**Kick-off: small humanoid robot kit for teaching**

We sell teaching kits to schools and college labs from a catalogue. Teachers ask for a tabletop humanoid that pupils build, program and repair themselves. It should walk on a table, turn its head, reach and wave. We expect to sell 200 a year as a middle-priced kit: it must be affordable for a department, but not a toy.

Targets:
- 17 driven axes, one of them turning the head.
- It stands, arms down, on a cupboard shelf 450 mm high, 250 mm wide and 150 mm deep.
- No more than 2 kg ready to run, so that one pupil can lift it off the table.
- Standing on both feet, it holds 0.25 kg on one hand with that arm level.
- 15 minutes of mixed movement on a charge. A teacher changes the battery between groups without taking the body apart.
- It runs at 11.1 V nominal. Schools already have our balance chargers, which take an XT60 plug and a four-pin XH balance plug.
- It is programmed through a USB type C cable or by radio.
- A blocked joint or a pinched lead may stop that joint, but not the others, and must not damage the electronics. One switch on the body cuts the power to all joints.

It is used indoors at 10 to 30 °C by pupils of 14 and over. It will be knocked over and handled by its arms. They assemble it with hand screwdrivers, and we want to sell any broken piece as a spare.

We are a small workshop that designs and packs teaching kits. There is no money for dedicated tooling, and two people make, check and pack everything beside their other work.

---

## What the joints must hold

I size the joints at the 2 kg limit, with the hips 65 mm apart and about 0.4 kg in each leg.

- **Hip roll, on one foot:** 1.2 kg of body acts at 32.5 mm and the free leg at 65 mm. That is 65 kg mm, or 0.64 N m.
- **Knee, on one foot:** with a 61 mm thigh and a 56 mm shin bent to 100°, the knee stands 45 mm ahead of the line from hip to ankle. 1.8 kg × 9.81 × 0.045 = 0.79 N m.
- **Shoulder, arm level:** the load hangs 130 mm out. 0.25 × 9.81 × 0.13 = 0.32 N m, and the arm adds about 0.07.

On paper one bought bus servo covers all three: 0.88 N m continuous, 2.45 N m at stall, 63 g, in a 40 × 20 × 40 mm case. The knee has only 0.09 N m in hand, so the continuous torque must be measured first. A servo half as strong gives 0.44 N m and fails at hip and knee. Using one type everywhere means one spare and one lesson on fitting it. Seventeen weigh 1.07 kg, which leaves 0.93 kg for the rest.

## Where seventeen axes do most

I choose five axes a leg, three an arm and one in the neck. The legs get hip roll and pitch, knee, and ankle pitch and roll. The arms get shoulder pitch and roll, and an elbow.

The alternative is six a leg and two an arm, which adds hip yaw and gives up the elbows. A yaw servo standing over the hips takes 45 mm from rear face to horn tip. The robot is 407 mm high without it, so it would reach at least 452 mm and miss the shelf. It would also reach and wave with stiff arms. The price of my choice is that the robot turns by shuffling its feet.

## One joint, repeated

The servo has a driven horn on one side and a free idler disc on the other. The next link is a fork over both, so the shaft does not carry the side load alone. Each cheek is 3.7 to 4.8 mm thick over the disc and takes three M2 screws.

Small screws in plastic should not carry the torque by themselves, so pockets in the cheek take the disc's hub and three of its 3.6 mm bosses. Two bosses bear in either direction. At continuous torque each takes 0.88 / (2 × 0.008) = 55 N, or 15 MPa on 3.6 × 1 mm. At stall it is 43 MPa, close to what the plastic bears, and only the clamping of the screws helps. That needs a test.

The neck and the shoulder pitch joints hang on the horn alone, because their servos sit inside the chest.

## Brackets without tools

There are 15 shapes and 23 pieces in a robot. Moulds for 15 shapes cannot be paid for by 200 sets. Bent aluminium needs no mould, but each crossing of two axes becomes two brackets screwed together, and chest and head still need another process. Filament printing makes all of them. I use PETG, since PLA softens near the temperature that a hard-worked servo can reach.

Printing asks for a direction in each piece. Links, yokes and forks lie so that the layers run along their cheeks. Every fork and bay has a 0.7 mm lead-in, so that a pupil can slide the servo home.

The distances between axes come from clearances:

- **Hip and ankle yokes, 52 mm:** at 30° of ankle roll the corner of the foot's servo rises 23.1 mm, and the web above it starts at 23.5 mm.
- **Thigh, 61 mm:** two servos lie tail to tail, and need 30 mm each.
- **Upper arm and shin, 56 mm:** 30 mm of servo tail, 3 mm for a lead, a 4.7 mm web, and 18.3 mm in which the next servo turns. One shape serves for both, four to a robot.
- **Ankle to floor, 16.5 mm:** the yoke's cheeks have a radius of 12 mm and turn 0.5 mm above a 4 mm sole.

## A torso packed round the battery

The chest is the structure. Its 3.5 mm sides hold the shoulder servos, its 4 mm deck the neck servo, and its floor the pelvis with both hip roll servos. The cases of the shoulder servos stand 42 mm apart.

The pack is 35 × 78 × 18 mm and lies lengthwise, its top between their lower ends. Its sleeve is 40.2 mm wide, which leaves 0.9 mm on each side. The sleeve belongs to a torso frame that also carries the controller. The frame has pillars between the neck and shoulder servos and a ledge under the neck servo, to back them up when the robot is knocked.

## Seventeen leads instead of a chain

Bus servos can be chained, with fewer leads. But a leg's chain would carry 5 × 1.08 = 5.4 A at continuous torque, through plugs rated 2 A. So each servo has its own lead from the controller. Each branch has a 1.5 A resettable fuse, and a resistor in its signal wire, so that a pinched lead drops only its own joint.

All servos at continuous torque take about 18 A. The three-cell, 1,000 mAh pack gives 25 A, through a 25 A blade fuse. The main switch carries only 1 mA: it holds on two MOSFETs that feed the servos. If its lead breaks, the servos go dead.

Leads that leave the torso are tied to the frame, and all their slack hangs outside. The knee and ankle leads pass through an eye behind the thigh. The ankle roll lead also goes through the web of the ankle yoke.

## Building and opening it

1. Fit the shoulder and neck servos into the chest from behind, then the pelvis, the hip roll servos and the torso frame.
2. Build each leg from the foot up and screw it to its hip. Screw the shoulder forks to their horns while the webs can be reached, then add the arms.
3. Fit the controller, plug in the leads and tie them.
4. Screw on the back cover. No lead ties it to the chest: the switch is plugged in through the hatch.
5. Fit the neck collar and the helmet.

The battery door has two hooks and one screw. It opens a hatch of 72 × 64 mm on the pack, its plug and the fuse. The last 16 mm of the pack stand free of the sleeve's walls for the fingers.

## Check against the brief

- **17 axes with a turning head:** met.
- **Reach and wave:** the axes allow it, with 150° at the shoulder and 105° at the elbow; the leads' slack is to be tried over both.
- **Shelf:** missed, though the size fits: 407 mm high, 200 mm wide over the brackets and about 218 mm with the elbow leads, 112 mm deep. Whether it stays upright there when switched off is to be tested, but nothing locks its sagging legs, and it could fall on someone. Before release it needs a stand that holds up the torso within the shelf's width and depth: one more piece to draw, make and test with the robot switched off. Two things have to be worked out. One is where it bears on the torso, since only 7 mm are free between the hip yokes and the leg leads hang behind them. The other is how its foot keeps the robot from tipping, with 150 − 112 = 38 mm of depth to spare. The model below does not have this stand yet.
- **2 kg:** met by estimate at 1.75 kg; to be weighed.
- **0.25 kg on a level arm, both feet down:** the torque is met by calculation, 0.39 of 0.88 N m at the shoulder. With the arm forward the centre of mass moves about 20 mm, and the toe is at 52 mm. What the shoulder pitch shaft bears sideways is to be tested.
- **15 minutes:** to be tested. It allows a mean of 4 A.
- **11.1 V, battery change and chargers:** met. The three-cell pack has an XT60 and a four-pin XH plug, and slides out through the hatch.
- **USB and radio:** to be tested. The controller is to carry both, and the USB plug goes in through a notch in the chest's top. The model has only the bare board and its plug sockets so far: USB socket, radio, fuses and MOSFETs are still to be drawn.
- **One fault, one joint:** to be tested. The circuit provides for it, but a stall puts 3 A on a 2 A contact until the servo's guard or the fuse acts. Their trip times must be set against what the contact bears.
- **Switch:** to be tested with the circuit. There are no brakes, so the robot sags when it is switched off.
- **Falls and handling by the arms:** to be tested.
- **Walking:** to be tested. It plays stored poses and has no tilt or foot sensor.
- **Hand tools and spares:** met if we melt in the five threaded inserts before packing and the board's 19 sockets come soldered, at the price of 189 small M2 screws.
- **10 to 30 °C, pupils of 14 and over:** not shown. The servos' heat in a 30 °C room must be measured against PETG, which softens near 80 °C, and the pinch on a finger between links worked out.
- **Price and our working time:** not costed. Before release the bought pieces must be priced, and the work on 4,600 printed pieces a year timed.

Other weak spots:
- On one foot the hip roll leaves only about 0.1 kg for the far hand.
- The continuous torque, current and mass are taken from a sister model of the servo, and must be measured.
- The joints' limits are in software only, so the controller must refuse commands beyond them.
- Loose leads can snag.
- The hands hook but cannot grip.

design.py (build123d, millimetres) builds the pieces and their assembly, and ends with product, the parts list, where each made piece names the folder of its shop programs. Its other words: bodies: what moves as one, the first standing still; joins: how the copies of a body hold; joints: a tree, each at 0 in the pose drawn; holds_by: the pair that keeps a setting, or hand, or load; flexible: thin and springy; cables: drawn only; order: each copy with the way it comes from, and how far; show: about six seconds of the product at work; yearly: how many are made in a year; spec: the ratings, loads, sizes and flows of such a product; drives: what moves each axis; tools: tool points with their payload; balances: it walks, flies, swims or balances. Part 1 of 3:

FILE: design.py
"""Printed humanoid kit with 17 bus servos. The robot faces -y and its left is +x."""
import functools
import math

from build123d import *


# Servo: output axis z, horn on top, tail toward +x
SERVO_W, SERVO_H, SERVO_NOSE, SERVO_TAIL, SERVO_R = 20, 40, 10, 30, 1.5
TOP_COVER, REAR_COVER = 17.5, 5
GROOVE_W, GROOVE_DEPTH, GROOVE_PITCH, GROOVE_RUN, GROOVE_FIRST = 1, 0.6, 3, 5.5, 3.7
CASE_HOLES, CASE_THREAD = [(20, -7), (20, 7), (27, 0)], 5
CASE_SCREW_INSET = 2.6  # the four long screws of the case
SOCKET_W, SOCKET_H, SOCKET_DEPTH = 9.4, 5.5, 7.5
PLUG_W, PLUG_H, PLUG_L, PLUG_RIM, PLUG_KEY_W, PLUG_GRIP, PIN_PITCH = 6.8, 3.4, 6.85, (7.8, 4.5, 1.5), 2, 0.04, 2  # PHR-3 housing
WIRE_D, WIRE_PITCH, WIRE_BEND, POWER_WIRE_D = 1.3, 1.35, 6, 3  # 22 and 14 AWG
SPLINE_D, SPLINE_ROOT, SPLINE_TEETH, SPLINE_TOP, SHAFT_L = 6, 5.4, 25, 21.5, 9
DISC_D, DISC_T, DISC_FACE, DISC_PCD, DISC_BOSS_D, DISC_BOSS_H = 20, 3, 25, 16, 3.6, 1
HUB_D, HUB_FOOT, HUB_POCKET_D, HUB_SEAT, IDLER_PLAY = 10, 18, 8.2, 22.5, 0.1

# Screws
M2, M2_HEAD, M2_HEAD_H, M2_LENGTH, M2_CLEAR, M2_SINK = 2, 3.8, 1.2, 8, 2.4, 4.4  # ISO 7046, countersink to ISO 15065
M3, M3_FLANGE, M3_HEAD_H, M3_LENGTH, M3_CLEAR, M3_SINK = 3, 7.5, 2.3, 6, 3.4, 6.7  # DIN 967; countersink for ISO 10642
INSERT_D, INSERT_L, INSERT_SUMP = 4, 3, 1.2  # heat-set M3, and the room under it for the melt
SMALL_PILOT, SMALL_CLEAR, LARGE_PILOT, LARGE_CLEAR = 1.9, 2.6, 2.5, 3.3  # for 2.2 and 2.9 thread-forming screws; pilots of 0.85 d

# Skeleton
HIP_X, YOKE, THIGH, LINK, SOLE = 32.5, 52, 61, 56, 16.5
SHOULDER_X, SHOULDER_Z, NECK_Y, NECK_Z = 85, 67.5, -4, 91

# All brackets
FIT, SLIDE, EDGE = 0.2, 0.3, 0.8  # a side: where screws draw a cheek home, and where printed faces only guide
LEAD_IN, SUPPORT_MARKS = 0.7, 0.1  # at the mouth of each fork and bay; more play on a face that is printed on supports
BAY, BAY_OUT = SERVO_H / 2 + FIT, 24  # cheeks on a servo's case
FORK, FORK_OUT = DISC_FACE + FIT, 29  # cheeks on its horn and idler
LAND, LAND_PAST = FORK - DISC_BOSS_H, 1.5  # the step inside a cheek bears on the disc's face, from the web to just past the axis
KEY_W = DISC_BOSS_D + 0.2  # pockets in the step take the disc's bosses as keys, and its hub as a pilot
CHEEK_R, ACCESS_D, NECK_BLEND, FORK_BLEND = 15, HUB_D + 2 * FIT, 14, 2

# Cross yoke
YOKE_W, YOKE_WEB, YOKE_CORNER, YOKE_OVERHANG, YOKE_BLEND = 24, 9, 5, 2, 2
YOKE_ARM = 7  # the pitch fork's web is set back, so that the foot's servo clears it at 30 degrees of roll
YOKE_CABLE_D = 11

# Limb link
LINK_W, LINK_START, LINK_WEB, LINK_JOG, LINK_NOTCH_R = 22, 15, (33, 37.7), (34, 40), 16
LINK_STOP = (2, 1.2)  # a shoulder in each corner seats the servo's tail: width, height of its lips

# Shoulder fork
SHOULDER_W, SHOULDER_WEB, SHOULDER_WEB_T, SHOULDER_CHAMFER = 22.5, 19, 4.5, 2.2
SHOULDER_BACK = 0.7  # round the horn the web is so much thicker, toward the chest
LEAD_HOLLOW = (11, 22, 1.2)  # the roll servo's lead bends in a dish that takes half the web's width: from, to, depth

# Thigh cover: both servos lean forward from the line between hip and knee
THIGH_LEAN, KNEE_LEAN, THIGH_OUT, THIGH_FRONT = 15, 28, 23.6, 14
THIGH_START, THIGH_END = 14, 11.8
THIGH_STOP = 2  # a wedge on each cheek stops both tails
EYE, EYE_AT, EYE_WALL = (13.5, 8, 6), (13.25, 6.25, -39), 2  # behind the thigh, for three leads; a plug passes the other two, even where they cross

# Hand
HAND_START, HAND_NOTCH_R, PALM_START, HAND_L, HAND_BACK, HAND_HEEL = 16, 18, 35, 79, 5.6, 73
HOOK_T, HOOK_REACH, HOOK_CHAMFER, THUMB_L, THUMB_T, THUMB_TIP, THUMB_BLEND = 5.5, 9, 5, 52, 5.6, 4.2, 3
SLOT_END, SLOT_W, SLOT_Y, SLIT_W, RIB_W, RIB_H = 67.5, 10.4, 11.5, 3.5, 3, 3.6

# Foot: x outward from the ankle roll axis
SOLE_T, FOOT_IN, FOOT_OUT, FOOT_SIDE, TOE, TOE_CLIP = 4, 23, 45, 37, 52, 18
HEEL = 50
RIM_W, RIM_H, RIM_BLEND, PAD_Y = 2.5, 2.5, 1.5, 24
LUG_TOP, LUG_FROM, LUG_TO, LUG_CLEAR, LUG_BLEND = 11.5, 15.5, 32, 13.5, 10
GUSSET_X, GUSSET_W, GUSSET_H, GUSSET_L = (16.3, 23.7), 2, 7, 8
TOE_SLOT = (9, 36, 32, 4)  # middle x and y, length, width
TOE_BLEND, FOOT_CORNER = 35, 6
FOOT_STOP = (1.8, 1.5)  # rib behind the servo's tail: width, height

# Chest and back: origin between the hip roll axes
CHEST_W, CHEST_BOTTOM, CHEST_TOP, CHEST_R, WALL = 129, 12.5, 92.5, (20, 24), 2.5
CHEST_FRONT, CHEST_FULL = -49, -17
BREAST = (84, 21, 43, (4, 5))  # flat of the front: width, bottom, top, corner radii
SEAM_Y, BACK_FULL, BACK_Y = 24, 24.5, 52
BACK_FLAT = (82, 14, 88, (6, 8))
STAR_R, STAR_Z, STAR_Y = 26.5, 49.3, -50.6
NECK_WELL_R, DECK_W, DECK_Z, DECK_T, TAB = 26, 47, 90, 4, (20, -39, -33.5, 91)  # tab: width, front, back, top
RAMP, RAMP_Z, RAMP_ANGLE = [(12, 41), (26, 47), (48, 41)], 50, 30  # beside the neck: x and radius about an axis across the chest at this height
HORN_HOLE_D, SIDE_T, ARM_SLOT, ARM_SLOT_R = 22, 3.5, (9.5, 7.5, 33), 1.2  # slot: width, height, middle; its mouth is rounded, and a plug passes the other lead
FLOOR_VENT = (10, 10)  # air comes in over the hip servos and leaves by the door
LEG_NOTCH = (22.6, 6, 37.4)  # in the back cover's floor, for a leg's leads: middle, width, end

# Battery door in the back cover
HATCH, HATCH_Z, HATCH_LUG = (72, 64, 3), 20, 11  # width, height, corner radius; lower edge; width of the lug for the door's screw
DOOR, DOOR_Z, DOOR_DEPTH, DOOR_WALL = (78, 70, 6), 17, 8, 2
DOOR_SCREW_Z, DOOR_SCREW_L = 83, 12
TONGUE, TONGUE_X, TONGUE_HOOK, DOOR_LIP = (8, 3), 14, 2.3, (1.5, 20, 2)  # tongue: width, thickness; lip: thickness, length, reach
VENTS, VENT_Z = (7, 8, 3, 30), 59  # count, pitch, width, length

# Inside the torso
PELVIS_W, PELVIS_DECK, PELVIS_SCREWS = 36, 3, (22, 24)
BATTERY, BATTERY_Y, BATTERY_Z = (35, 78, 18), 7, 20.4  # 72 of cells and 6 of protection board; it lies lengthwise between the shoulder servos
PACK_PLAY, PACK_SWELL, SLEEVE_RAIL = 0.8, 2.2, 4  # on each side and under the rails that guide the pack's seamed edges; more room between them for its belly
SLEEVE_WALL, SLEEVE_END = 1.8, 30  # behind its end two fingers take the pack
BATTERY_PAD, PAD_GAP = (16, 14, 8), 5.6  # foam at each end, squeezed 30%; 24 to 36% with a pack 1 shorter or longer
BATTERY_LEADS, BALANCE_LEAD_X = (11.5, 15), -13  # where they leave the pack's rear end
BALANCE_PLUG, BALANCE_PITCH, BALANCE_AT, CUP_WALL, CUP_DEPTH = (12.3, 5.7, 7.75), 2.5, (-29.5, 42, 16.5), 1.2, 4  # XHP-4, parked in a cup
COVER_SCREWS, BOSS_D = [(s * x, z) for s in (-1, 1) for x, z in ((52.5, 25), (51, 82.5))], 8
POST_D, POST_BORE, POST_SEAT, POST_OPEN = 9.5, 6.4, 3, 36
FRAME_SCREWS, FRAME_T, FRAME_W, FRAME_TOP = [(x, z) for x in (-41, 41) for z in (25, 82)], 3, 91, 85.7
WINGS = (104, 30, 65.5)  # on the torso frame: width, bottom, top
PILLAR, LEDGE_W = (5, 6), 16  # reach past the shoulder axis, half height
TIE_R, TIE_W, TIE_T, TIE_HEAD = 4.5, 2.5, 1, (5, 4.7, 3.6)  # a cable tie as it is drawn tight
LEG_TIE, ARM_TIE, TIE_POST_L = (26.5, 33.2, 31), (51, 18.5, 35), 10
LEG_TIE_FLAT, ARM_TIE_FLAT = 2, 1  # the post's flat, against which the leads lie, from the tie's middle
SWITCH_AT, SWITCH_CUT, SWITCH_RIM, SWITCH_DEPTH, SWITCH_TABS = (37.5, 38.5), (19.4, 13), (21, 15, 2), 12.5, (0, 7)
SWITCH_TAB, SWITCH_TILT, SWITCH_PAD = (0.8, 4.8, 7.5), 10, 0.3
RECEPTACLE, RECEPTACLE_GRIP = (3.6, 7.4, 18), 6.4

# Controller board on the torso frame, as seen from behind
BOARD, BOARD_R, BOARD_NOTCH, BOARD_AT = (108, 42, 1.6), 2, (8, 7.5), (0, 16.5, 64)
BOARD_SCREWS, STANDOFF_D, BOARD_RIB = [(-49, -2), (49, -2), (-27, 17.5), (7.5, 17.5)], 6, 1.8
BUS_ROW, BUS_PITCH, BUS_TURN = -16, 6.2, -90  # a socket for each servo; they stand side by side, across their row
BRANCHES = ("ankle roll", "ankle pitch", "knee", "hip pitch", "hip roll", "shoulder pitch", "shoulder roll", "elbow")  # from the neck's socket outward
BATTERY_SOCKET = (-13.5, 2.5)  # the hatch leaves 13 or more for a finger on each side of its plug
SWITCH_SOCKET, FUSE_AT, USB_X = (-24.5, 10.2), (-3.5, 11), -38
PH_SOCKET, PH_MATED = (7.9, 4.5, 6), 8  # B3B-PH-K, and its height with the plug in
XT60, XT60_PITCH, XT60_HOLE, XT60_PLUG_L, XT60_NOSE = (15.5, 8.1, 16), 7.2, 4.5, 12, (13.5, 6.2, 7.5)  # XT60 battery connector
FUSE_PINS, FUSE_HOLE = (9.92, 3.4), 1.78  # Keystone 3568 holder for a mini blade fuse
USB_PLUG, USB_RISE = (13, 7.5), 1.6  # room for a USB type C plug's grip, and its middle over the board

# Head: origin on the neck horn
HEAD_R, HEAD_TOP, HEAD_WALL, HEAD_BOTTOM = 27.2, 59.6, 2.5, 6
SKULL = [(15, HEAD_BOTTOM), (19.8, 12.5), (24.8, 22), (HEAD_R, 35)]
BROW_Y, VISOR_Y, VISOR_Z = 25, 18.8, (43.8, 55.4)
EAR_Z, EAR_D, EAR_X, BLADE_D, BLADE_X = 36.5, 26, 28.4, 22, (25.5, 29.7)
EAR_GROOVE = (1, 0.6)  # round the horn's disc: width, depth
HORN_TIP, HORN_KNEE = (8.5, 78.7), 62
JAW_PROUD, JAW_BEVEL, JAW_TOP = 1.6, 35, 24
JAW_FRONT, JAW_SIDE = (44, 15.2, 21.5), (36, 12, 19.5)  # scallops: radius, lowest height, distance from the axis there
COLLAR_R, COLLAR_WAIST, COLLAR_FLOOR, GUARD_FOOT = 16.5, 15.5, 4, 2.2
CHIN, CHIN_ANGLE, CHIN_RISE, CHIN_DRAW = [(22.8, GUARD_FOOT), (25.3, 4.2), (21, 9.5)], 39, 4.5, 0.8  # section at the front; its corners rise and draw in
CHIN_END, CHIN_END_ANGLE = [(17.5, GUARD_FOOT), (18, 3), (16.5, 4.4)], 68  # where the chin guard runs out
NAPE, NAPE_ANGLE = [(24.5, GUARD_FOOT), (24.5, 2.8), (18.5, 8.5)], 50
SPIGOT_R, SPIGOT_BORE, SPIGOT_TOP, SPIGOT_FLAT, HEAD_SCREW_Z, HEAD_SCREW_SEAT = 13, 10.3, 18, 12.2, 14, 16.5

SERVO_L, SERVO_MID = SERVO_NOSE + SERVO_TAIL, (SERVO_TAIL - SERVO_NOSE) / 2
MIDDLE_TOP, MIDDLE_FOOT = SERVO_H / 2 - TOP_COVER, REAR_COVER - SERVO_H / 2
SOCKET_Z = MIDDLE_FOOT + SOCKET_H / 2
FRAME_Y, FRAME_FOOT = SERVO_W / 2 + FIT, BATTERY_Z - SLEEVE_WALL
PACK_FRONT, PACK_REAR, PACK_MIDDLE_Z = BATTERY_Y - BATTERY[1] / 2, BATTERY_Y + BATTERY[1] / 2, BATTERY_Z + BATTERY[2] / 2
SIDES = {"right": -1, "left": 1}
BUS_SOCKETS = {"neck": (0, BUS_ROW), **{f"{side} {branch}": (-s * (k + 1) * BUS_PITCH, BUS_ROW) for side, s in SIDES.items() for k, branch in enumerate(BRANCHES)}}
X, Y, Z = Vector(1, 0, 0), Vector(0, 1, 0), Vector(0, 0, 1)
LOW = (Align.CENTER, Align.CENTER, Align.MIN)
HIGH = (Align.CENTER, Align.CENTER, Align.MAX)


def lean(degrees):
    """Straight down, swung forward by this angle."""
    return Vector(0, -math.sin(math.radians(degrees)), -math.cos(math.radians(degrees)))


def seat(origin, horn, tail):
    """Where a servo lies in a link: a point of its axis, the side of its horn, the way of its tail (or of a fork's web)."""
    return Plane(origin, x_dir=tail, z_dir=horn).location


def case_screws(at, face=BAY_OUT, sides=(1, -1)):
    return [at * Rot(90 - 90 * s, 0, 0) * Pos(x, y, face) for s in sides for x, y in CASE_HOLES]


def disc_screws(at, face=FORK_OUT, sides=(1, -1), angles=(0, 90, 270)):
    return [at * Rot(90 - 90 * s, 0, 0) * Rot(0, 0, a) * Pos(DISC_PCD / 2, 0, face) for s in sides for a in angles]


def sunk_hole():
    """Countersunk M2 clearance hole through one cheek."""
    with BuildPart() as hole:
        with BuildSketch(Plane.XZ):
            Polygon((0, 2), (0, -4.6), (M2_CLEAR / 2, -4.6), (M2_CLEAR / 2, (M2_CLEAR - M2_SINK) / 2), (M2_SINK / 2, 0), (M2_SINK / 2, 2), align=None)
        revolve(axis=Axis.Z)
    return hole.part


SUNK_HOLE = sunk_hole()


def block(x0, x1, y0, y1, z0, z1):
    return Solid.make_box(abs(x1 - x0), abs(y1 - y0), abs(z1 - z0), Plane((min(x0, x1), min(y0, y1), min(z0, z1))))


def corners(sketch, *points):
    """The vertices of a sketch that lie nearest to these points."""
    return [min(sketch.vertices(), key=lambda v: math.dist((v.X, v.Y), p)) for p in points]


def both(*points):
    """Half an outline and its mirror image."""
    return [*points, *[(-u, v) for u, v in reversed(points)]]


def faces_at(part, axis, value):
    return [f for f in part.faces().filter_by(axis) if abs(abs(f.center().dot(axis.direction)) - value) < 0.01]


def disc_way(at, play=0):
    """The room that horn and idler need to slide into a fork, toward its web at +x, until hub and bosses stop in their pockets."""
    floor = FORK + play
    with BuildPart() as room:
        with BuildSketch(Plane.XZ):
            mouth = -2 * CHEEK_R
            Polygon((mouth, -floor), (-LAND_PAST, -floor), (LEAD_IN - LAND_PAST, -LAND - play), (LEAD_IN - LAND_PAST, LAND + play), (-LAND_PAST, floor), (mouth, floor), align=None)
        extrude(amount=CHEEK_R + 1, both=True)
        with BuildSketch():
            for x, y, width in ((0, 0, ACCESS_D), (DISC_PCD / 2, 0, KEY_W), (0, DISC_PCD / 2, KEY_W), (0, -DISC_PCD / 2, KEY_W)):
                SlotCenterPoint((-DISC_PCD / 2, y), (x, y), width)
        extrude(amount=floor, both=True)
    return at * room.part


def cheek_mouths(at, radius, play=0):
    """The lead-in round the inner edges of a fork's tips."""
    floor = FORK + play
    with BuildPart() as mouths:
        with BuildSketch(Plane.YZ):
            Polygon((radius - LEAD_IN, -floor), (radius + LEAD_IN, -floor - 2 * LEAD_IN), (radius + LEAD_IN, floor + 2 * LEAD_IN), (radius - LEAD_IN, floor), align=None)
        revolve(axis=Axis.Z)
        add(block(-LAND_PAST - LEAD_IN, 2 * radius, -2 * radius, 2 * radius, -2 * floor, 2 * floor), mode=Mode.SUBTRACT)
    return at * mouths.part


def horn_pad(at):
    """For a piece that goes on along the axis: a pad that bears on the horn's face, round its hub and bosses."""
    with BuildPart() as pad:
        with BuildSketch(Plane.XY.offset(DISC_FACE - DISC_BOSS_H)):
            Circle(DISC_D / 2 + 0.5)
            Circle(ACCESS_D / 2, mode=Mode.SUBTRACT)
            with PolarLocations(0, 4):
                SlotCenterPoint((DISC_PCD, 0), (DISC_PCD / 2, 0), KEY_W, mode=Mode.SUBTRACT)
        extrude(amount=DISC_BOSS_H)
        chamfer([e for f in pad.faces().group_by(Axis.Z)[0] for e in f.edges().filter_by(GeomType.CIRCLE) if abs(e.radius - ACCESS_D / 2) < 0.01], 0.3)
    return at * pad.part


def bay_mouth(at, start, across=(-CHEEK_R, CHEEK_R)):
    """The lead-in of a bay whose cheeks begin so far from the servo's axis, toward its tail."""
    with BuildPart() as mouth:
        for x, flare in ((start - 2 * LEAD_IN, 2 * LEAD_IN), (start + 2 * LEAD_IN, 0)):
            with BuildSketch(Plane.YZ.offset(x)):
                with Locations((sum(across) / 2, 0)):
                    Rectangle(across[1] - across[0] + 2 * flare, 2 * (BAY + flare))
        loft(ruled=True)
    return at * mouth.part


def servo_room(at):
    """A servo's case with its play."""
    with BuildPart() as room:
        with BuildSketch():
            with Locations((SERVO_MID, 0)):
                RectangleRounded(SERVO_L + 2 * FIT, SERVO_W + 2 * FIT, SERVO_R + FIT)
        extrude(amount=BAY, both=True)
    return at * room.part


# Seats of the servos and forks in the links
ROLL_SEAT = seat((0, 0, 0), -Y, -Z)
LINK_FORK = seat((0, 0, -LINK), -Y, Z)
YOKE_PITCH_FORK = seat((0, 0, -YOKE), -X, Z)
SHOULDER_FORK = seat((0, 0, 0), -Y, -X)
SHOULDER_HORN = seat((-SHOULDER_WEB - DISC_FACE, 0, 0), X, -Z)
HIP_PITCH_SEAT = seat((0, 0, 0), -X, lean(THIGH_LEAN))
KNEE_SEAT = seat((0, 0, -THIGH), -X, -lean(-KNEE_LEAN))
FOOT_SEAT = {s: seat((0, 0, 0), -Y, X * s) for s in (-1, 1)}
HIP_ROLL_SEAT = {s: seat((s * HIP_X, 0, 0), -Y, X * -s) for s in (-1, 1)}
SHOULDER_SEAT = {s: seat((s * (SHOULDER_X - SHOULDER_WEB - DISC_FACE), 0, SHOULDER_Z), X * s, -Z) for s in (-1, 1)}
NECK_SEAT = seat((0, NECK_Y, NECK_Z - DISC_FACE), Z, -Y)
COLLAR_HORN = seat((0, 0, -DISC_FACE), Z, -Y)
ALL_FOUR = (0, 90, 180, 270)


def yoke_fork(web, overhang, play=0):
    inner = (YOKE - YOKE_WEB) / 2
    outer = inner + web
    with BuildPart() as fork:
        with BuildSketch(Plane.YZ) as side:
            Polygon(*both((FORK_OUT, -outer), (FORK_OUT, YOKE_W), (LAND + play, YOKE_W), (LAND + play, -inner)), align=None)
            fillet(corners(side, *both((FORK_OUT, -outer))), YOKE_CORNER)
            fillet(corners(side, *both((LAND, -inner))), FORK_BLEND)
        extrude(amount=YOKE_W / 2, both=True)
        with BuildSketch(Plane.XZ):
            with Locations((0, overhang)):
                Circle(YOKE_W / 2)
                Rectangle(YOKE_W, outer + overhang, align=(Align.CENTER, Align.MAX))
        extrude(amount=FORK_OUT, both=True, mode=Mode.INTERSECT)
        fillet([e for f in faces_at(fork, Axis.Y, FORK_OUT) for e in f.edges().filter_by(GeomType.CIRCLE)], EDGE)
        add(disc_way(ROLL_SEAT, play), mode=Mode.SUBTRACT)
        add(cheek_mouths(Pos(0, 0, overhang) * ROLL_SEAT, YOKE_W / 2, play), mode=Mode.SUBTRACT)
    return fork.part


def make_cross_yoke():
    """Hip and ankle: a roll fork and a pitch fork back to back, a quarter turn apart."""
    roll_fork, pitch_fork = yoke_fork(YOKE_WEB, 0), yoke_fork(YOKE_ARM, YOKE_OVERHANG, SUPPORT_MARKS)
    with BuildPart() as yoke:
        add(roll_fork)
        with Locations(Pos(0, 0, -YOKE) * Rot(180, 0, 0) * Rot(0, 0, 90)):
            add(pitch_fork)
        with BuildSketch(Plane.XY.offset(EDGE - (YOKE + YOKE_WEB) / 2)):  # blends where the two webs cross
            Rectangle(YOKE_W + 2 * YOKE_BLEND, YOKE_W + 2 * YOKE_BLEND)
            with GridLocations(YOKE_W + 2 * YOKE_BLEND, YOKE_W + 2 * YOKE_BLEND, 2, 2):
                Circle(YOKE_BLEND, mode=Mode.SUBTRACT)
        extrude(amount=YOKE_ARM - 2 * EDGE)
        with Locations((0, 0, -YOKE / 2)):
            Cylinder(YOKE_CABLE_D / 2, YOKE_WEB, mode=Mode.SUBTRACT)
        with Locations(*disc_screws(ROLL_SEAT, FORK_OUT), *disc_screws(YOKE_PITCH_FORK, FORK_OUT)):
            add(SUNK_HOLE, mode=Mode.SUBTRACT)
    return yoke.part


def make_limb_link():
    """Upper arm and shin: two cheeks on one servo's case, and a fork on the next one's discs."""
    end = LINK + CHEEK_R + 1
    with BuildPart() as link:
        with BuildSketch(Plane.YZ) as side:
            Polygon(*both((BAY, -LINK_WEB[0]), (BAY, 0), (BAY_OUT, 0), (BAY_OUT, -LINK_JOG[0]), (FORK_OUT, -LINK_JOG[1]), (FORK_OUT, -end), (LAND, -end), (LAND, -LINK_WEB[1])), align=None)
            fillet(corners(side, *both((LAND, -LINK_WEB[1]), (BAY_OUT, -LINK_JOG[0]), (FORK_OUT, -LINK_JOG[1]))), 3.5)
        extrude(amount=CHEEK_R + 1, both=True)
        with BuildSketch(Plane.XZ) as face:
            with Locations((0, -LINK_START)):
                Rectangle(LINK_W, LINK - LINK_START, align=(Align.CENTER, Align.MAX))
            fillet(corners(face, *both((LINK_W / 2, -LINK_START))), 3.5)
            with Locations((0, -LINK)):
                Circle(CHEEK_R)
            fillet(corners(face, *both((LINK_W / 2, CHEEK_R * 0.7 - LINK))), NECK_BLEND)
        extrude(amount=FORK_OUT, both=True, mode=Mode.INTERSECT)
        fillet([e for f in faces_at(link, Axis.Y, FORK_OUT) for e in f.edges().filter_by(GeomType.CIRCLE)], EDGE)
        with BuildSketch(Plane.XZ):
            Circle(LINK_NOTCH_R)
            with Locations((0, -LINK)):
                Circle(ACCESS_D / 2)
        extrude(amount=FORK_OUT, both=True, mode=Mode.SUBTRACT)
        for s in (-1, 1):
            add(block(-LINK_W / 2, LINK_W / 2, s * (BAY - LINK_STOP[0]), s * BAY, -LINK_WEB[0], LINK_STOP[1] - SERVO_TAIL - FIT))
        add([servo_room(ROLL_SEAT), bay_mouth(ROLL_SEAT, LINK_START), disc_way(LINK_FORK), cheek_mouths(LINK_FORK, CHEEK_R)], mode=Mode.SUBTRACT)
        with Locations(*case_screws(ROLL_SEAT), *disc_screws(LINK_FORK)):
            add(SUNK_HOLE, mode=Mode.SUBTRACT)
    return link.part


def make_shoulder_fork():
    """Its web sits on the pitch horn; its cheeks hold the roll servo."""
    inner, outer = SHOULDER_WEB - SHOULDER_WEB_T, SHOULDER_WEB + SHOULDER_BACK
    with BuildPart() as fork:
        with BuildSketch(Plane.XZ) as face:
            Rectangle(outer, SHOULDER_W, align=(Align.MAX, Align.CENTER))
            Circle(CHEEK_R)
            fillet(corners(face, (-CHEEK_R * 0.7, SHOULDER_W / 2), (-CHEEK_R * 0.7, -SHOULDER_W / 2)), NECK_BLEND)
        extrude(amount=FORK_OUT, both=True)
        fillet([e for f in faces_at(fork, Axis.Y, FORK_OUT) for e in f.edges().filter_by(GeomType.CIRCLE)], EDGE)
        with BuildSketch() as plan:
            with Locations((-outer, 0)):
                Rectangle(outer + CHEEK_R + 1, 2 * FORK_OUT, align=(Align.MIN, Align.CENTER))
            chamfer(plan.vertices().group_by(Axis.X)[0], SHOULDER_CHAMFER)
            with Locations((-inner, 0)):
                RectangleRounded(3 * CHEEK_R, 2 * LAND, FORK_BLEND, align=(Align.MIN, Align.CENTER), mode=Mode.SUBTRACT)
        extrude(amount=CHEEK_R + 1, both=True, mode=Mode.INTERSECT)
        with BuildSketch() as hollow:
            with Locations((0, LEAD_HOLLOW[0])):
                Rectangle(inner + LEAD_HOLLOW[2], LEAD_HOLLOW[1] - LEAD_HOLLOW[0], align=(Align.MIN, Align.MIN))
            fillet(hollow.vertices().group_by(Axis.X)[-1], 3)
        revolve(axis=Axis.Y, mode=Mode.SUBTRACT)
        Cylinder(ACCESS_D / 2, 2 * FORK_OUT, rotation=(90, 0, 0), mode=Mode.SUBTRACT)
        add([disc_way(SHOULDER_FORK), cheek_mouths(SHOULDER_FORK, CHEEK_R)], mode=Mode.SUBTRACT)
        with Locations(SHOULDER_HORN * Pos(0, 0, DISC_FACE)):
            Cylinder(HUB_POCKET_D / 2, SHOULDER_WEB_T, align=LOW, mode=Mode.SUBTRACT)
            Cylinder(DISC_D / 2, DISC_BOSS_H, align=HIGH, mode=Mode.SUBTRACT)
        with Locations(*disc_screws(SHOULDER_FORK), *disc_screws(SHOULDER_HORN, DISC_FACE + SHOULDER_WEB_T, (1,), ALL_FOUR)):
            add(SUNK_HOLE, mode=Mode.SUBTRACT)
        add(horn_pad(SHOULDER_HORN))
    return fork.part


def thigh_line(forward, start=THIGH_START, end=THIGH_END):
    """Three points (y, z) of the line that runs so far in front of both thigh servos' middle planes."""
    up, low = lean(THIGH_LEAN), -lean(-KNEE_LEAN)
    a = up * start + lean(THIGH_LEAN + 90) * forward
    b = Vector(0, 0, -THIGH) + low * end + lean(90 - KNEE_LEAN) * forward
    crease = a + up * ((b - a).cross(low).X / up.cross(low).X)
    return [(p.Y, p.Z) for p in (a, crease, b)]


def make_thigh_cover():
    """A creased channel that holds the hip pitch and knee servos tail to tail."""
    front, rear = thigh_line(THIGH_FRONT), thigh_line(-SERVO_W / 2 - 1)
    with BuildPart() as cover:
        with BuildSketch(Plane.YZ) as side:
            Polygon(*front, *rear[::-1], align=None)
            fillet(corners(side, rear[0], rear[2]), 3)
            fillet(corners(side, front[1]), 4)
            fillet(corners(side, front[0], front[2]), 1.5)
        extrude(amount=THIGH_OUT, both=True)
        fillet([e for f in faces_at(cover, Axis.X, THIGH_OUT) for e in f.edges()], 1.2)
        with BuildSketch(Plane.YZ):
            Polygon(*thigh_line(SERVO_W / 2 + FIT, 0, 0), *thigh_line(-SERVO_W, 0, 0)[::-1], align=None)
        extrude(amount=BAY - THIGH_STOP, both=True, mode=Mode.SUBTRACT)
        for at, start, across in ((HIP_PITCH_SEAT, THIGH_START, (-SERVO_W, SERVO_W / 2 + FIT)), (KNEE_SEAT, THIGH_END, (-SERVO_W / 2 - FIT, SERVO_W))):
            add([at * block(0, SERVO_TAIL + FIT, *across, -BAY, BAY), bay_mouth(at, start, across)], mode=Mode.SUBTRACT)
        with BuildSketch(Plane.XY.offset(EYE_AT[2])):
            with Locations(EYE_AT[:2]):
                RectangleRounded(EYE[0] + 2 * EYE_WALL, EYE[1] + 2 * EYE_WALL, EYE_WALL)
            with Locations((BAY, -EYE_WALL)):
                Rectangle(THIGH_OUT - BAY - 1.2, EYE_AT[1] + EYE_WALL, align=(Align.MIN, Align.MIN))
            with Locations(EYE_AT[:2]):
                RectangleRounded(*EYE[:2], 1, mode=Mode.SUBTRACT)
        extrude(amount=EYE[2] / 2, both=True)
        add([servo_room(HIP_PITCH_SEAT), servo_room(KNEE_SEAT)], mode=Mode.SUBTRACT)
        with Locations(*case_screws(HIP_PITCH_SEAT, THIGH_OUT), *case_screws(KNEE_SEAT, THIGH_OUT)):
            add(SUNK_HOLE, mode=Mode.SUBTRACT)
    return cover.part


def make_left_hand():
    """Cheeks on the elbow servo, a slotted back, a hooked tip, and a thumb on the horn's side."""
    half, palm = SERVO_W / 2, SERVO_W / 2 - HAND_BACK
    tip = HAND_L - HOOK_T
    with BuildPart() as hand:
        with BuildSketch(Plane.XZ) as side:
            Polygon((-half, -HAND_START), (-half, -PALM_START), (palm, -PALM_START), (palm, -tip), (-HOOK_REACH, -tip),
                    (-HOOK_REACH, -HAND_L), (half - HOOK_CHAMFER, -HAND_L), (half, -HAND_HEEL), (half, -HAND_START), align=None)
            fillet(corners(side, (palm, -tip)), 5)
            fillet(corners(side, (palm, -PALM_START)), 3)
            fillet(corners(side, (-HOOK_REACH, -tip), (-HOOK_REACH, -HAND_L), (half - HOOK_CHAMFER, -HAND_L), (half, -HAND_HEEL)), 2)
            fillet(corners(side, *both((half, -HAND_START))), 1.2)
        extrude(amount=BAY_OUT, both=True)
        fillet([e for f in faces_at(hand, Axis.Y, BAY_OUT) for e in f.edges()], EDGE)
        with BuildSketch(Plane.XZ):
            Circle(HAND_NOTCH_R)
        extrude(amount=BAY_OUT, both=True, mode=Mode.SUBTRACT)
        with BuildPart() as thumb:
            with BuildSketch(Plane.XZ.offset(BAY_OUT - THUMB_T)) as spur:
                Polygon((-half, -SERVO_TAIL - 1), (-half, -THUMB_L), (THUMB_TIP - half, -THUMB_L), (THUMB_T - half, -PALM_START),
                        (0, -PALM_START), (0, -SERVO_TAIL - 1), align=None)
                fillet(spur.vertices().group_by(Axis.Y)[0], THUMB_TIP * 0.45)
                fillet(corners(spur, (THUMB_T - half, -PALM_START)), 1.5)
            extrude(amount=THUMB_T)
            fillet(thumb.edges().filter_by(GeomType.CIRCLE), EDGE)
        with BuildSketch(Plane.YZ.offset(EDGE - half)):  # blend at the thumb's root
            with Locations((THUMB_T - BAY_OUT + THUMB_BLEND, -PALM_START - THUMB_BLEND)):
                Rectangle(THUMB_BLEND + 1, THUMB_BLEND + 1, align=(Align.MAX, Align.MIN))
                Circle(THUMB_BLEND, mode=Mode.SUBTRACT)
        extrude(amount=THUMB_T - 2 * EDGE)
        with BuildSketch(Plane.XZ):  # ribs of the two middle fingers, which sweep up into the palm
            Polygon((half - 1, 1 - PALM_START), (palm - 2 * RIB_H, 1 - PALM_START), (palm - 2 * RIB_H, -PALM_START - RIB_H), (palm - RIB_H, -PALM_START - RIB_H),
                    (palm - RIB_H, -tip - 1), (palm, -tip - 1), (half - 1, -SLOT_END), align=None)
            with Locations((palm - 2 * RIB_H, -PALM_START - RIB_H)):
                Circle(RIB_H, mode=Mode.SUBTRACT)
        extrude(amount=SLIT_W / 2 + RIB_W, both=True)
        with BuildSketch(Plane.YZ):
            with Locations((0, -(PALM_START + SLOT_END) / 2)):
                SlotOverall(SLOT_END - PALM_START, SLIT_W, rotation=90)
                with Locations((-SLOT_Y, 0), (SLOT_Y, 0)):
                    RectangleRounded(SLOT_W, SLOT_END - PALM_START - 0.4, 3.5)
            RectangleRounded(2 * BAY, 2 * (SERVO_TAIL + FIT), 0.5)
        extrude(amount=half + 1, both=True, mode=Mode.SUBTRACT)
        fillet([e for w in hand.faces().filter_by(Axis.X).sort_by(Axis.X)[-1].inner_wires() for e in w.edges()], EDGE)
        add(bay_mouth(ROLL_SEAT, HAND_START), mode=Mode.SUBTRACT)
        with Locations(*case_screws(ROLL_SEAT)):
            add(SUNK_HOLE, mode=Mode.SUBTRACT)
    return hand.part


def make_right_hand():
    with BuildPart() as hand:
        add(make_left_hand())
        mirror(about=Plane.YZ, mode=Mode.REPLACE)
    return hand.part


def make_left_foot():
    """A rimmed sole with two lugs that hold the ankle roll servo lying flat."""
    top = SOLE_T - SOLE
    with BuildPart() as foot:
        with BuildSketch(Plane.XY.offset(-SOLE)) as plan:
            Polygon((-FOOT_IN, -FOOT_SIDE), (TOE_CLIP - FOOT_IN, -TOE), (FOOT_OUT - TOE_CLIP, -TOE), (FOOT_OUT, -FOOT_SIDE),
                    (FOOT_OUT, FOOT_SIDE), (FOOT_OUT - TOE_CLIP, HEEL), (TOE_CLIP - FOOT_IN, HEEL), (-FOOT_IN, FOOT_SIDE), align=None)
            fillet([v for v in plan.vertices() if abs(v.Y) < FOOT_SIDE + 1], FOOT_CORNER)
            fillet(plan.vertices().group_by(Axis.Y)[0] + plan.vertices().group_by(Axis.Y)[-1], TOE_BLEND)
        extrude(amount=SOLE_T + RIM_H)
        fillet(foot.faces().sort_by(Axis.Z)[-1].edges(), EDGE)
        chamfer(foot.faces().sort_by(Axis.Z)[0].edges(), EDGE)
        with BuildSketch(Plane.XZ):
            with Locations((RIM_W - FOOT_IN, top)):
                RectangleRounded(FOOT_IN + FOOT_OUT - 2 * RIM_W, SOLE, RIM_BLEND, align=(Align.MIN, Align.MIN))
        extrude(amount=TOE, both=True, mode=Mode.SUBTRACT)
        add(block(-FOOT_IN + 1, FOOT_OUT - 1, -PAD_Y, PAD_Y, top, -SERVO_W / 2 - FIT))
        add(block(SERVO_TAIL + FIT, SERVO_TAIL + FIT + FOOT_STOP[0], -BAY, BAY, top, FOOT_STOP[1] - SERVO_W / 2))
        with BuildSketch(Plane.XZ.offset(BAY), Plane.XZ.offset(-BAY_OUT)) as lug:
            with BuildLine():
                Polyline((LUG_CLEAR, 0), (LUG_FROM, LUG_TOP), (LUG_TO, LUG_TOP), (LUG_TO, top + LUG_BLEND))
                RadiusArc((LUG_TO, top + LUG_BLEND), (LUG_TO + LUG_BLEND, top), -LUG_BLEND)
                Line((LUG_TO + LUG_BLEND, top), (1, top))
                RadiusArc((1, top), (LUG_CLEAR, 0), -LUG_CLEAR)
            make_face()
            fillet(corners(lug, (LUG_FROM, LUG_TOP), (LUG_TO, LUG_TOP)), 3)
        extrude(amount=BAY_OUT - BAY)
        fillet([e for f in faces_at(foot, Axis.Y, BAY_OUT) for e in f.edges() if e.center().Z > top + RIM_H], EDGE)
        add(bay_mouth(ROLL_SEAT, -LUG_TOP, (-FOOT_OUT, FOOT_OUT)), mode=Mode.SUBTRACT)
        with BuildSketch(*[Plane.YZ.offset(x) for x in GUSSET_X]):
            Polygon((BAY_OUT, top), (BAY_OUT + GUSSET_L, top), (BAY_OUT, top + GUSSET_H), align=None)
            mirror(about=Plane.YZ)
        extrude(amount=GUSSET_W / 2, both=True)
        with BuildSketch(Plane.XY.offset(top)):
            with Locations((TOE_SLOT[0], -TOE_SLOT[1]), (TOE_SLOT[0], TOE_SLOT[1])):
                SlotOverall(*TOE_SLOT[2:])
        extrude(amount=-SOLE_T, mode=Mode.SUBTRACT)
        with Locations(*case_screws(FOOT_SEAT[1])):
            add(SUNK_HOLE, mode=Mode.SUBTRACT)
    return foot.part


def make_right_foot():
    with BuildPart() as foot:
        add(make_left_foot())
        mirror(about=Plane.YZ, mode=Mode.REPLACE)
    return foot.part


def torso_section(y, width, bottom, top, radii):
    with BuildSketch(Plane.XZ.offset(-y)) as section:
        with Locations((0, bottom)):
            Rectangle(width, top - bottom, align=(Align.CENTER, Align.MIN))
        fillet(section.vertices().group_by(Axis.Y)[0], radii[0])
        fillet(corners(section, *both((width / 2, top))), radii[1])
    return section.sketch.face()


@functools.cache
def tub(flat, end, full, inset=0, past=0):
    """One half of the torso, from its flat end to the seam; with an inset, the room inside."""
    way = math.copysign(1, full - end)
    sections = []
    for step in range(13):
        t = step / 12
        wide, high = math.sin(t * math.pi / 2), 1 - (1 - t) ** 3
        y = end + way * inset + (full - end - way * inset) * (1 - math.cos(t * math.pi / 2))
        sections.append(torso_section(
            y, flat[0] + (CHEST_W - 2 * inset - flat[0]) * wide,
            flat[1] + inset + (CHEST_BOTTOM - flat[1]) * high, flat[2] + (CHEST_TOP - inset - flat[2]) * high,
            [r0 + (r1 - inset - r0) * wide for r0, r1 in zip(flat[3], CHEST_R)]))
    with BuildPart() as half:
        loft(sections)
        extrude(sections[-1], amount=abs(SEAM_Y - full) + past, dir=Y * way)
    return half.part


def from_behind(points, y):
    return [Pos(x, y, z) * Rot(-90, 0, 0) for x, z in points]


INTO_CORNERS = [Pos(x, z) * Rot(0, 0, math.degrees(math.atan2(math.copysign(1, z - SHOULDER_Z), math.copysign(1, x)))) for x, z in COVER_SCREWS]
BOARD_SEAT = Plane(BOARD_AT, x_dir=-X, z_dir=Y).location
BOARD_TOP = BOARD_SEAT * Pos(0, 0, BOARD[2])
BUS_SEATS = {joint: BOARD_TOP * Pos(*at) * Rot(0, 0, BUS_TURN) for joint, at in BUS_SOCKETS.items()}
SWITCH_SEAT = Pos(*SWITCH_AT, CHEST_BOTTOM - SWITCH_PAD) * Rot(180, 0, 0)
DOOR_INSERT_AT, DOOR_SCREW_AT = (from_behind([(0, DOOR_SCREW_Z)], y)[0] for y in (BACK_Y, BACK_Y + DOOR_DEPTH))


def make_chest():
    """The load-bearing tub: its sides carry the shoulder servos, its deck the neck servo, its floor the pelvis."""
    side, half_w = CHEST_W / 2, SERVO_W / 2 + FIT
    with BuildPart() as room:
        add(tub(BREAST, CHEST_FRONT, CHEST_FULL, WALL, 1))
        for s in (-1, 1):
            add(block(s * (side - SIDE_T - WALL), s * side, -half_w - WALL, half_w, ARM_SLOT[2] - 6, CHEST_TOP), mode=Mode.SUBTRACT)  # pad of a shoulder servo
        add(block(-DECK_W / 2, DECK_W / 2, CHEST_FRONT, SEAM_Y + 1, DECK_Z - DECK_T, CHEST_TOP), mode=Mode.SUBTRACT)
        with Locations((0, NECK_Y, DECK_Z - DECK_T)):
            Cylinder(NECK_WELL_R + WALL, 2 * DECK_T, align=LOW, mode=Mode.SUBTRACT)
        add(block(-half_w - WALL, half_w + WALL, CHEST_FRONT, NECK_Y + SERVO_NOSE + FIT + WALL, DECK_Z - DECK_T - WALL, CHEST_TOP), mode=Mode.SUBTRACT)
        add(block(-PELVIS_W / 2 - 3, PELVIS_W / 2 + 3, -BAY_OUT - 3, SEAM_Y + 1, 0, FRAME_FOOT - FIT), mode=Mode.SUBTRACT)  # bed for the inserts
        with BuildSketch(Plane.XZ.offset(-SEAM_Y - 1)):
            with Locations(*INTO_CORNERS):
                SlotCenterPoint((6, 0), (12, 0), BOSS_D)
        extrude(amount=SEAM_Y + 1 - half_w + 1, mode=Mode.SUBTRACT)
        with BuildSketch(Plane.XZ.offset(-FRAME_Y)):
            for x, z in FRAME_SCREWS:
                with Locations((x + math.copysign(1, x), z + math.copysign(6, z - SHOULDER_Z))):
                    RectangleRounded(BOSS_D + 1, BOSS_D + 11.5, 2)
        extrude(amount=FRAME_Y + 2, mode=Mode.SUBTRACT)
    with BuildPart() as pocket:  # with a lead-in
        for depth, flare in ((0, 0), (WALL - LEAD_IN, 0), (WALL + 0.1, LEAD_IN), (2 * WALL, LEAD_IN)):
            with BuildSketch(Plane.XY.offset(SERVO_H / 2 - depth)):
                with Locations((SERVO_MID, 0)):
                    Rectangle(SERVO_L + 2 * (FIT + flare), SERVO_W + 2 * (FIT + flare))
        loft(ruled=True)
    with BuildPart() as chest:
        add(tub(BREAST, CHEST_FRONT, CHEST_FULL))
        with BuildSketch(Plane.XZ.offset(-STAR_Y)) as star:
            Polygon(*[(r * math.sin(k * math.pi / 5), STAR_Z + r * math.cos(k * math.pi / 5)) for k, r in enumerate([STAR_R, STAR_R * 0.382] * 5)][::-1], align=None)
            fillet(star.vertices(), 0.4)  # no point finer than a bead
        extrude(amount=-8)
        with BuildSketch(Plane((0, NECK_Y, RAMP_Z), x_dir=X, z_dir=-Y).rotated((-RAMP_ANGLE, 0, 0))) as ramps:
            Polygon(*RAMP[::-1], align=None)
            fillet(corners(ramps, RAMP[1]), 4)
            mirror(about=Plane.YZ)
        revolve(axis=Axis((0, NECK_Y, RAMP_Z), X), revolution_arc=2 * RAMP_ANGLE)
        with Locations((0, NECK_Y, DECK_Z)):
            Cylinder(NECK_WELL_R, HEAD_TOP, align=LOW, mode=Mode.SUBTRACT)
        add(block(-TAB[0] / 2, TAB[0] / 2, TAB[1], TAB[2], DECK_Z - DECK_T - 2, TAB[3]))
        add(room.part, mode=Mode.SUBTRACT)
        with Locations(*SHOULDER_SEAT.values(), NECK_SEAT):  # pockets for the servos, and holes for their horns
            add(pocket.part, mode=Mode.SUBTRACT)
            Cylinder(HORN_HOLE_D / 2, DISC_FACE + 1, align=LOW, mode=Mode.SUBTRACT)
        with BuildSketch(Plane.YZ.offset(side - 10), Plane.YZ.offset(-side - 1)):
            with Locations((0, ARM_SLOT[2])):
                RectangleRounded(*ARM_SLOT[:2], 1.5)
        extrude(amount=11, mode=Mode.SUBTRACT)
        fillet([e for e in chest.edges(Select.LAST) if abs(e.center().X) > side - 1 and abs(e.center().Y) < ARM_SLOT[0] and abs(e.center().Z - ARM_SLOT[2]) < ARM_SLOT[1]], ARM_SLOT_R)
        for s in (-1, 1):  # inside, the slot opens into the servo's pocket
            add(block(s * (side - SIDE_T - 2 * WALL), s * (side - SIDE_T), -ARM_SLOT[0] / 2, ARM_SLOT[0] / 2, ARM_SLOT[2], SHOULDER_Z), mode=Mode.SUBTRACT)
        add(block(-PELVIS_W / 2 - FIT, PELVIS_W / 2 + FIT, -BAY_OUT - FIT, SEAM_Y, 0, half_w + PELVIS_DECK), mode=Mode.SUBTRACT)
        with BuildSketch():
            with Locations(*[(s * (HIP_X - 1), 1 - SOCKET_Z) for s in (-1, 1)]):
                RectangleRounded(*FLOOR_VENT, 2)
        extrude(amount=FRAME_FOOT, mode=Mode.SUBTRACT)
        with BuildSketch(Plane.XY.offset(FRAME_TOP)):  # the USB plug goes in from above; the notch is open to the seam
            with Locations((-USB_X, BOARD_TOP.position.Y + USB_RISE - USB_PLUG[1] / 2)):
                RectangleRounded(USB_PLUG[0], 2 * USB_PLUG[1], 2, align=(Align.CENTER, Align.MIN))
        extrude(amount=HEAD_TOP, mode=Mode.SUBTRACT)
        with BuildSketch():
            with GridLocations(*PELVIS_SCREWS, 2, 2):
                Circle(INSERT_D / 2)
        extrude(amount=half_w + PELVIS_DECK + INSERT_L + INSERT_SUMP, mode=Mode.SUBTRACT)
        with Locations(*[p for at in SHOULDER_SEAT.values() for p in case_screws(at, SERVO_H / 2 + SIDE_T, (1,))], *case_screws(NECK_SEAT, SERVO_H / 2 + DECK_T, (1,))):
            add(SUNK_HOLE, mode=Mode.SUBTRACT)
        with Locations(*from_behind(COVER_SCREWS, SEAM_Y), *from_behind(FRAME_SCREWS, FRAME_Y)):
            Cylinder(LARGE_PILOT / 2, 9, align=HIGH, mode=Mode.SUBTRACT)
    return chest.part

def make_back_cover():
    # Carries the switch, which faces down, and the battery door
    pad = (SWITCH_RIM[0] + 3, SWITCH_RIM[1] + 2.5, 5)
    with BuildPart() as room:
        add(tub(BACK_FLAT, BACK_Y, BACK_FULL, WALL, 1))
        add(block(SWITCH_AT[0] - pad[0] / 2, SWITCH_AT[0] + pad[0] / 2, SWITCH_AT[1], BACK_Y, 0, SWITCH_SEAT.position.Z + pad[2]), mode=Mode.SUBTRACT)  # the switch's pad runs into the back wall
        with BuildSketch(Plane.XZ.offset(-SEAM_Y + 2)):
            with Locations(*INTO_CORNERS):
                SlotCenterPoint((6, 0), (12, 0), POST_D)
        extrude(amount=SEAM_Y - BACK_Y - 2, mode=Mode.SUBTRACT)
        with Locations(DOOR_INSERT_AT):
            Cylinder(BOSS_D / 2 + 0.5, 2 * INSERT_L, align=HIGH, mode=Mode.SUBTRACT)
        with BuildSketch(Plane.XY.offset(BALANCE_AT[2] + CUP_DEPTH)):
            with Locations(BALANCE_AT[:2]):
                RectangleRounded(BALANCE_PLUG[0] + 2 * (SLIDE + CUP_WALL), BALANCE_PLUG[1] + 2 * (SLIDE + CUP_WALL), 1)
        extrude(amount=-BALANCE_AT[2], mode=Mode.SUBTRACT)
    with BuildPart() as cover:
        add(tub(BACK_FLAT, BACK_Y, BACK_FULL))
        add(room.part, mode=Mode.SUBTRACT)
        for s in (-1, 1):  # lips that enter the chest
            add(block(s * (CHEST_W / 2 - WALL - SLIDE), s * (CHEST_W / 2 - WALL - 2), SEAM_Y - 2, SEAM_Y + 1, 36, 66))
            add(block(s * (CHEST_W / 2 - 1.5), s * (CHEST_W / 2 - WALL - 2), SEAM_Y, SEAM_Y + 4, 36, 66))
        with BuildSketch(Plane(SWITCH_SEAT)):
            RectangleRounded(*pad[:2], 2.5)
        extrude(amount=-pad[2])
        with Locations(SWITCH_SEAT * Pos(0, 0, -2)):
            Box(SWITCH_CUT[0] + 2.2, SWITCH_CUT[1] + 0.6, SWITCH_DEPTH, align=HIGH, mode=Mode.SUBTRACT)
            Box(*SWITCH_CUT, 10, mode=Mode.SUBTRACT)
        with Locations(BALANCE_AT):
            Box(BALANCE_PLUG[0] + 2 * SLIDE, BALANCE_PLUG[1] + 2 * SLIDE, CUP_DEPTH, align=LOW, mode=Mode.SUBTRACT)
        with BuildSketch():
            with Locations(*[(s * LEG_NOTCH[0], SEAM_Y) for s in (-1, 1)]):
                RectangleRounded(LEG_NOTCH[1], 2 * (LEG_NOTCH[2] - SEAM_Y), 1.5)
        extrude(amount=FRAME_FOOT, mode=Mode.SUBTRACT)
        with BuildSketch(Plane.XZ.offset(-BACK_Y)):
            with Locations((0, HATCH_Z)):
                RectangleRounded(*HATCH, align=(Align.CENTER, Align.MIN))
            with Locations((0, DOOR_SCREW_Z + HATCH_LUG / 2)):
                SlotOverall(2 * HATCH_LUG, HATCH_LUG, rotation=90, mode=Mode.SUBTRACT)
        extrude(amount=WALL, mode=Mode.SUBTRACT)
        with Locations(DOOR_INSERT_AT):
            Cylinder(INSERT_D / 2, 2 * INSERT_L, align=HIGH, mode=Mode.SUBTRACT)
        with Locations(*from_behind(COVER_SCREWS, SEAM_Y + POST_SEAT)):
            Cylinder(LARGE_CLEAR / 2, POST_SEAT, align=HIGH, mode=Mode.SUBTRACT)
            Cylinder(POST_BORE / 2, BACK_Y, align=LOW, mode=Mode.SUBTRACT)
        with BuildSketch(Plane.XZ.offset(-POST_OPEN)):  # the screw wells open toward the corners
            with Locations(*INTO_CORNERS):
                SlotCenterPoint((6, 0), (12, 0), POST_BORE)
        extrude(amount=POST_OPEN - BACK_Y, mode=Mode.SUBTRACT)
    return cover.part


def make_battery_door():
    # Hooks in at the bottom and takes one screw at the top; behind it lie the pack, its plug and the fuse
    floor, behind = BACK_Y + DOOR_DEPTH - DOOR_WALL, BACK_Y - WALL - FIT
    with BuildPart() as door:
        with BuildSketch(Plane.XZ.offset(-BACK_Y)):
            with Locations((0, DOOR_Z)):
                RectangleRounded(*DOOR, align=(Align.CENTER, Align.MIN))
        extrude(amount=-DOOR_DEPTH)
        chamfer(door.faces().sort_by(Axis.Y)[-1].edges(), EDGE / 2)
        with BuildSketch(Plane.XZ.offset(-BACK_Y)):
            with Locations((0, DOOR_Z + DOOR[1] / 2)):
                RectangleRounded(DOOR[0] - 2 * DOOR_WALL, DOOR[1] - 2 * DOOR_WALL, DOOR[2] - DOOR_WALL)
            with Locations((0, DOOR_SCREW_Z + BOSS_D / 2)):
                SlotOverall(2 * BOSS_D, BOSS_D, rotation=90, mode=Mode.SUBTRACT)
        extrude(amount=BACK_Y - floor, mode=Mode.SUBTRACT)
        with BuildSketch(Plane.XZ.offset(-floor)):  # seat of the rear pad
            with Locations((0, PACK_MIDDLE_Z)):
                RectangleRounded(BATTERY_PAD[0] + 1, BATTERY_PAD[1] + 1, 0.5)
        extrude(amount=floor - PACK_REAR - PAD_GAP)
        with BuildSketch(*[Plane.YZ.offset(s * TONGUE_X) for s in (-1, 1)]):
            low, high, tip = HATCH_Z + FIT, HATCH_Z + FIT + TONGUE[1], behind - TONGUE_HOOK
            Polygon((floor, low), (floor, high), (tip, high), (tip, low - TONGUE_HOOK), (behind, low), align=None)
        extrude(amount=TONGUE[0] / 2, both=True)
        with BuildPart() as lips:
            with BuildSketch(Plane.XZ.offset(-floor)):
                with Locations((0, HATCH_Z + HATCH[1] / 2)):
                    with GridLocations(HATCH[0] - 2 * SLIDE - DOOR_LIP[0], 0, 2, 1):
                        Rectangle(*DOOR_LIP[:2])
            extrude(amount=floor - BACK_Y + DOOR_LIP[2])
            chamfer(lips.edges().filter_by(Axis.Z).group_by(Axis.Y)[0], EDGE / 2)
        with BuildSketch(Plane.XZ.offset(-floor)):
            with Locations((0, VENT_Z)):
                with GridLocations(VENTS[1], 0, VENTS[0], 1):
                    SlotOverall(VENTS[3], VENTS[2], rotation=90)
        extrude(amount=-DOOR_WALL, mode=Mode.SUBTRACT)
        with Locations(DOOR_SCREW_AT):
            CounterSinkHole(M3_CLEAR / 2, M3_SINK / 2, DOOR_DEPTH, 90)
    return door.part


def make_torso_frame():
    # Carries the battery's sleeve, the controller and the ties. Its pillars take a knock on a shoulder, its ledge a push on the head
    rear, servo_end = FRAME_Y + FRAME_T, SHOULDER_SEAT[1].position.X - SERVO_H / 2
    inside, roof, end = BATTERY[0] / 2 + PACK_PLAY, BATTERY_Z + BATTERY[2] + PACK_PLAY + PACK_SWELL, PACK_FRONT - PAD_GAP
    top = roof + SLEEVE_WALL
    with BuildPart() as posts:  # a tie goes round each post and the leads on its flat
        with BuildSketch(Plane.XY.offset(LEG_TIE[2])):
            with Locations((LEG_TIE[0] + LEG_TIE_FLAT, rear)):
                Rectangle(FRAME_T, LEG_TIE[1] - rear, align=(Align.MIN, Align.MIN))
        extrude(amount=TIE_POST_L / 2, both=True)
        with Locations(LEG_TIE):
            Box(4 * TIE_R, 4 * TIE_R, TIE_W + 2 * SLIDE, mode=Mode.SUBTRACT)
        with BuildSketch(Plane.XY.offset(LEG_TIE[2])):
            with Locations(LEG_TIE[:2]):
                Circle(TIE_R)
            split(bisect_by=Plane.YZ.offset(LEG_TIE[0] + LEG_TIE_FLAT))
        extrude(amount=TIE_POST_L / 2, both=True)
        for y, radius, length in ((rear, TIE_R, TIE_POST_L - 1), (ARM_TIE[1] + TIE_W / 2 + SLIDE, TIE_R + TIE_T, 2 * TIE_T)):
            with BuildSketch(Plane.XZ.offset(-y)):
                with Locations((ARM_TIE[0], ARM_TIE[2])):
                    Circle(radius)
                split(bisect_by=Plane.YZ.offset(ARM_TIE[0] + ARM_TIE_FLAT), keep=Keep.BOTTOM)
            extrude(amount=-min(length, ARM_TIE[1] + TIE_W / 2 + SLIDE + 2 * TIE_T - y))
        mirror(about=Plane.YZ)
    with BuildPart() as frame:
        with BuildSketch(Plane.XZ.offset(-FRAME_Y)):
            with Locations((0, FRAME_FOOT)):
                RectangleRounded(FRAME_W, FRAME_TOP - FRAME_FOOT, 3, align=(Align.CENTER, Align.MIN))
            with Locations((0, WINGS[1])):
                RectangleRounded(WINGS[0], WINGS[2] - WINGS[1], 1, align=(Align.CENTER, Align.MIN))
            for s in (-1, 1):
                with Locations((s * (servo_end + 8), SHOULDER_Z)):
                    RectangleRounded(14, 14, 3, mode=Mode.SUBTRACT)  # shoulder lead
                with Locations((s * (SERVO_W / 2 + 5), NECK_SEAT.position.Z + SOCKET_Z)):
                    RectangleRounded(9, 10, 2, mode=Mode.SUBTRACT)  # neck lead, and air
            with Locations(*FRAME_SCREWS):
                Circle(LARGE_CLEAR / 2, mode=Mode.SUBTRACT)
        extrude(amount=-FRAME_T)
        for s in (-1, 1):
            add(block(s * (SERVO_W / 2 + SLIDE), s * (SHOULDER_SEAT[1].position.X - HUB_SEAT - SLIDE), -PILLAR[0], FRAME_Y, SHOULDER_Z - PILLAR[1], SHOULDER_Z + PILLAR[1]))
        add(block(-LEDGE_W / 2, LEDGE_W / 2, NECK_Y + HUB_D / 2 + 0.5, FRAME_Y, roof, NECK_SEAT.position.Z - SERVO_H / 2 - SLIDE))
        with BuildPart() as sleeve:  # walls and roof keep the pouch from the servos; the floor bears all its length
            with BuildSketch(Plane.YZ):
                Polygon((end - SLEEVE_WALL, FRAME_FOOT), (PACK_REAR, FRAME_FOOT), (PACK_REAR, BATTERY_Z), (SLEEVE_END, BATTERY_Z), (SLEEVE_END, PACK_MIDDLE_Z),
                        (BOARD_AT[1], top), (end - SLEEVE_WALL, top), align=None)
            extrude(amount=inside + SLEEVE_WALL, both=True)
            chamfer(sleeve.faces().sort_by(Axis.Y)[0].edges(), LEAD_IN)
        add(block(-inside, inside, end, PACK_REAR, BATTERY_Z, roof), mode=Mode.SUBTRACT)
        with BuildSketch(Plane.YZ.offset(inside - SLEEVE_RAIL), Plane.YZ.offset(-inside)):
            Polygon((end, roof - PACK_SWELL), (FRAME_Y, roof - PACK_SWELL), (BOARD_AT[1], roof), (end, roof), align=None)
        extrude(amount=SLEEVE_RAIL)
        with BuildPart(mode=Mode.SUBTRACT):  # lead-in for the pack
            for y, flare in ((SLEEVE_END - 4, 0), (SLEEVE_END, LEAD_IN)):
                with BuildSketch(Plane.XZ.offset(-y)):
                    with Locations((0, BATTERY_Z)):
                        Rectangle(2 * (inside + flare), roof - BATTERY_Z, align=(Align.CENTER, Align.MIN))
            loft(ruled=True)
        chamfer(frame.faces().sort_by(Axis.Y)[-1].edges().sort_by(Axis.Z)[-1], LEAD_IN)
        add(posts.part)
        add(block(-WINGS[0] / 2, WINGS[0] / 2, rear, BOARD_AT[1], top, top + BOARD_RIB))  # under the row of sockets
        with Locations(*[BOARD_SEAT * Pos(*at) for at in BOARD_SCREWS]):
            Cylinder(STANDOFF_D / 2, BOARD_AT[1] - rear, align=HIGH)
            Cylinder(SMALL_PILOT / 2, BOARD_AT[1] - FRAME_Y, align=HIGH, mode=Mode.SUBTRACT)
        with BuildSketch(Plane(BOARD_SEAT).offset(rear - BOARD_AT[1])):  # room behind the battery socket's pins
            with Locations(BATTERY_SOCKET):
                SlotCenterToCenter(XT60_PITCH, XT60_HOLE + 2)
        extrude(amount=-1, mode=Mode.SUBTRACT)
    return frame.part


def make_controller_board():
    # The bare board, with holes for its screws, the battery socket and the fuse holder
    half_w, half_h = BOARD[0] / 2, BOARD[1] / 2
    with BuildPart() as board:
        with BuildSketch() as outline:
            Polygon(*both((half_w, -half_h), (half_w, half_h - BOARD_NOTCH[1]), (half_w - BOARD_NOTCH[0], half_h - BOARD_NOTCH[1]), (half_w - BOARD_NOTCH[0], half_h)), align=None)
            fillet(outline.vertices(), BOARD_R)
            with Locations(*BOARD_SCREWS):
                Circle(SMALL_CLEAR / 2, mode=Mode.SUBTRACT)
            with Locations(BATTERY_SOCKET):
                with GridLocations(XT60_PITCH, 0, 2, 1):
                    Circle(XT60_HOLE / 2, mode=Mode.SUBTRACT)
            with Locations(FUSE_AT):
                with GridLocations(*FUSE_PINS, 2, 2):
                    Circle(FUSE_HOLE / 2, mode=Mode.SUBTRACT)
        extrude(amount=BOARD[2])
    return board.part


PELVIS_SCREW_AT = [Pos(x * PELVIS_SCREWS[0] / 2, y * PELVIS_SCREWS[1] / 2, SERVO_W / 2 + 0.2) * Rot(180, 0, 0) for x in (-1, 1) for y in (-1, 1)]


def make_pelvis():
    """Front and rear plates under a deck; the hip roll servos lie tail to tail between them."""
    under = SERVO_W / 2 + 0.2
    with BuildPart() as pelvis:
        add(block(-PELVIS_W / 2, PELVIS_W / 2, -BAY_OUT, BAY_OUT, -under - 0.3, under + PELVIS_DECK))
        chamfer(pelvis.edges().filter_by(Axis.Z), 0.5)
        add(block(-PELVIS_W, PELVIS_W, -BAY, BAY, -SERVO_W, under), mode=Mode.SUBTRACT)
        add(block(SERVO_TAIL - HIP_X + 0.2, HIP_X - SERVO_TAIL - 0.2, -BAY, BAY, -under - 0.3, under))  # web between the servos
        add([bay_mouth(at, HIP_X - PELVIS_W / 2, (-under - (s < 0) * SERVO_W, under + (s > 0) * SERVO_W)) for s, at in HIP_ROLL_SEAT.items()], mode=Mode.SUBTRACT)
        with Locations(*PELVIS_SCREW_AT):
            CounterSinkHole(M3_CLEAR / 2, M3_SINK / 2, PELVIS_DECK, 90)
        with Locations(*[p for at in HIP_ROLL_SEAT.values() for p in case_screws(at)]):
            add(SUNK_HOLE, mode=Mode.SUBTRACT)
    return pelvis.part
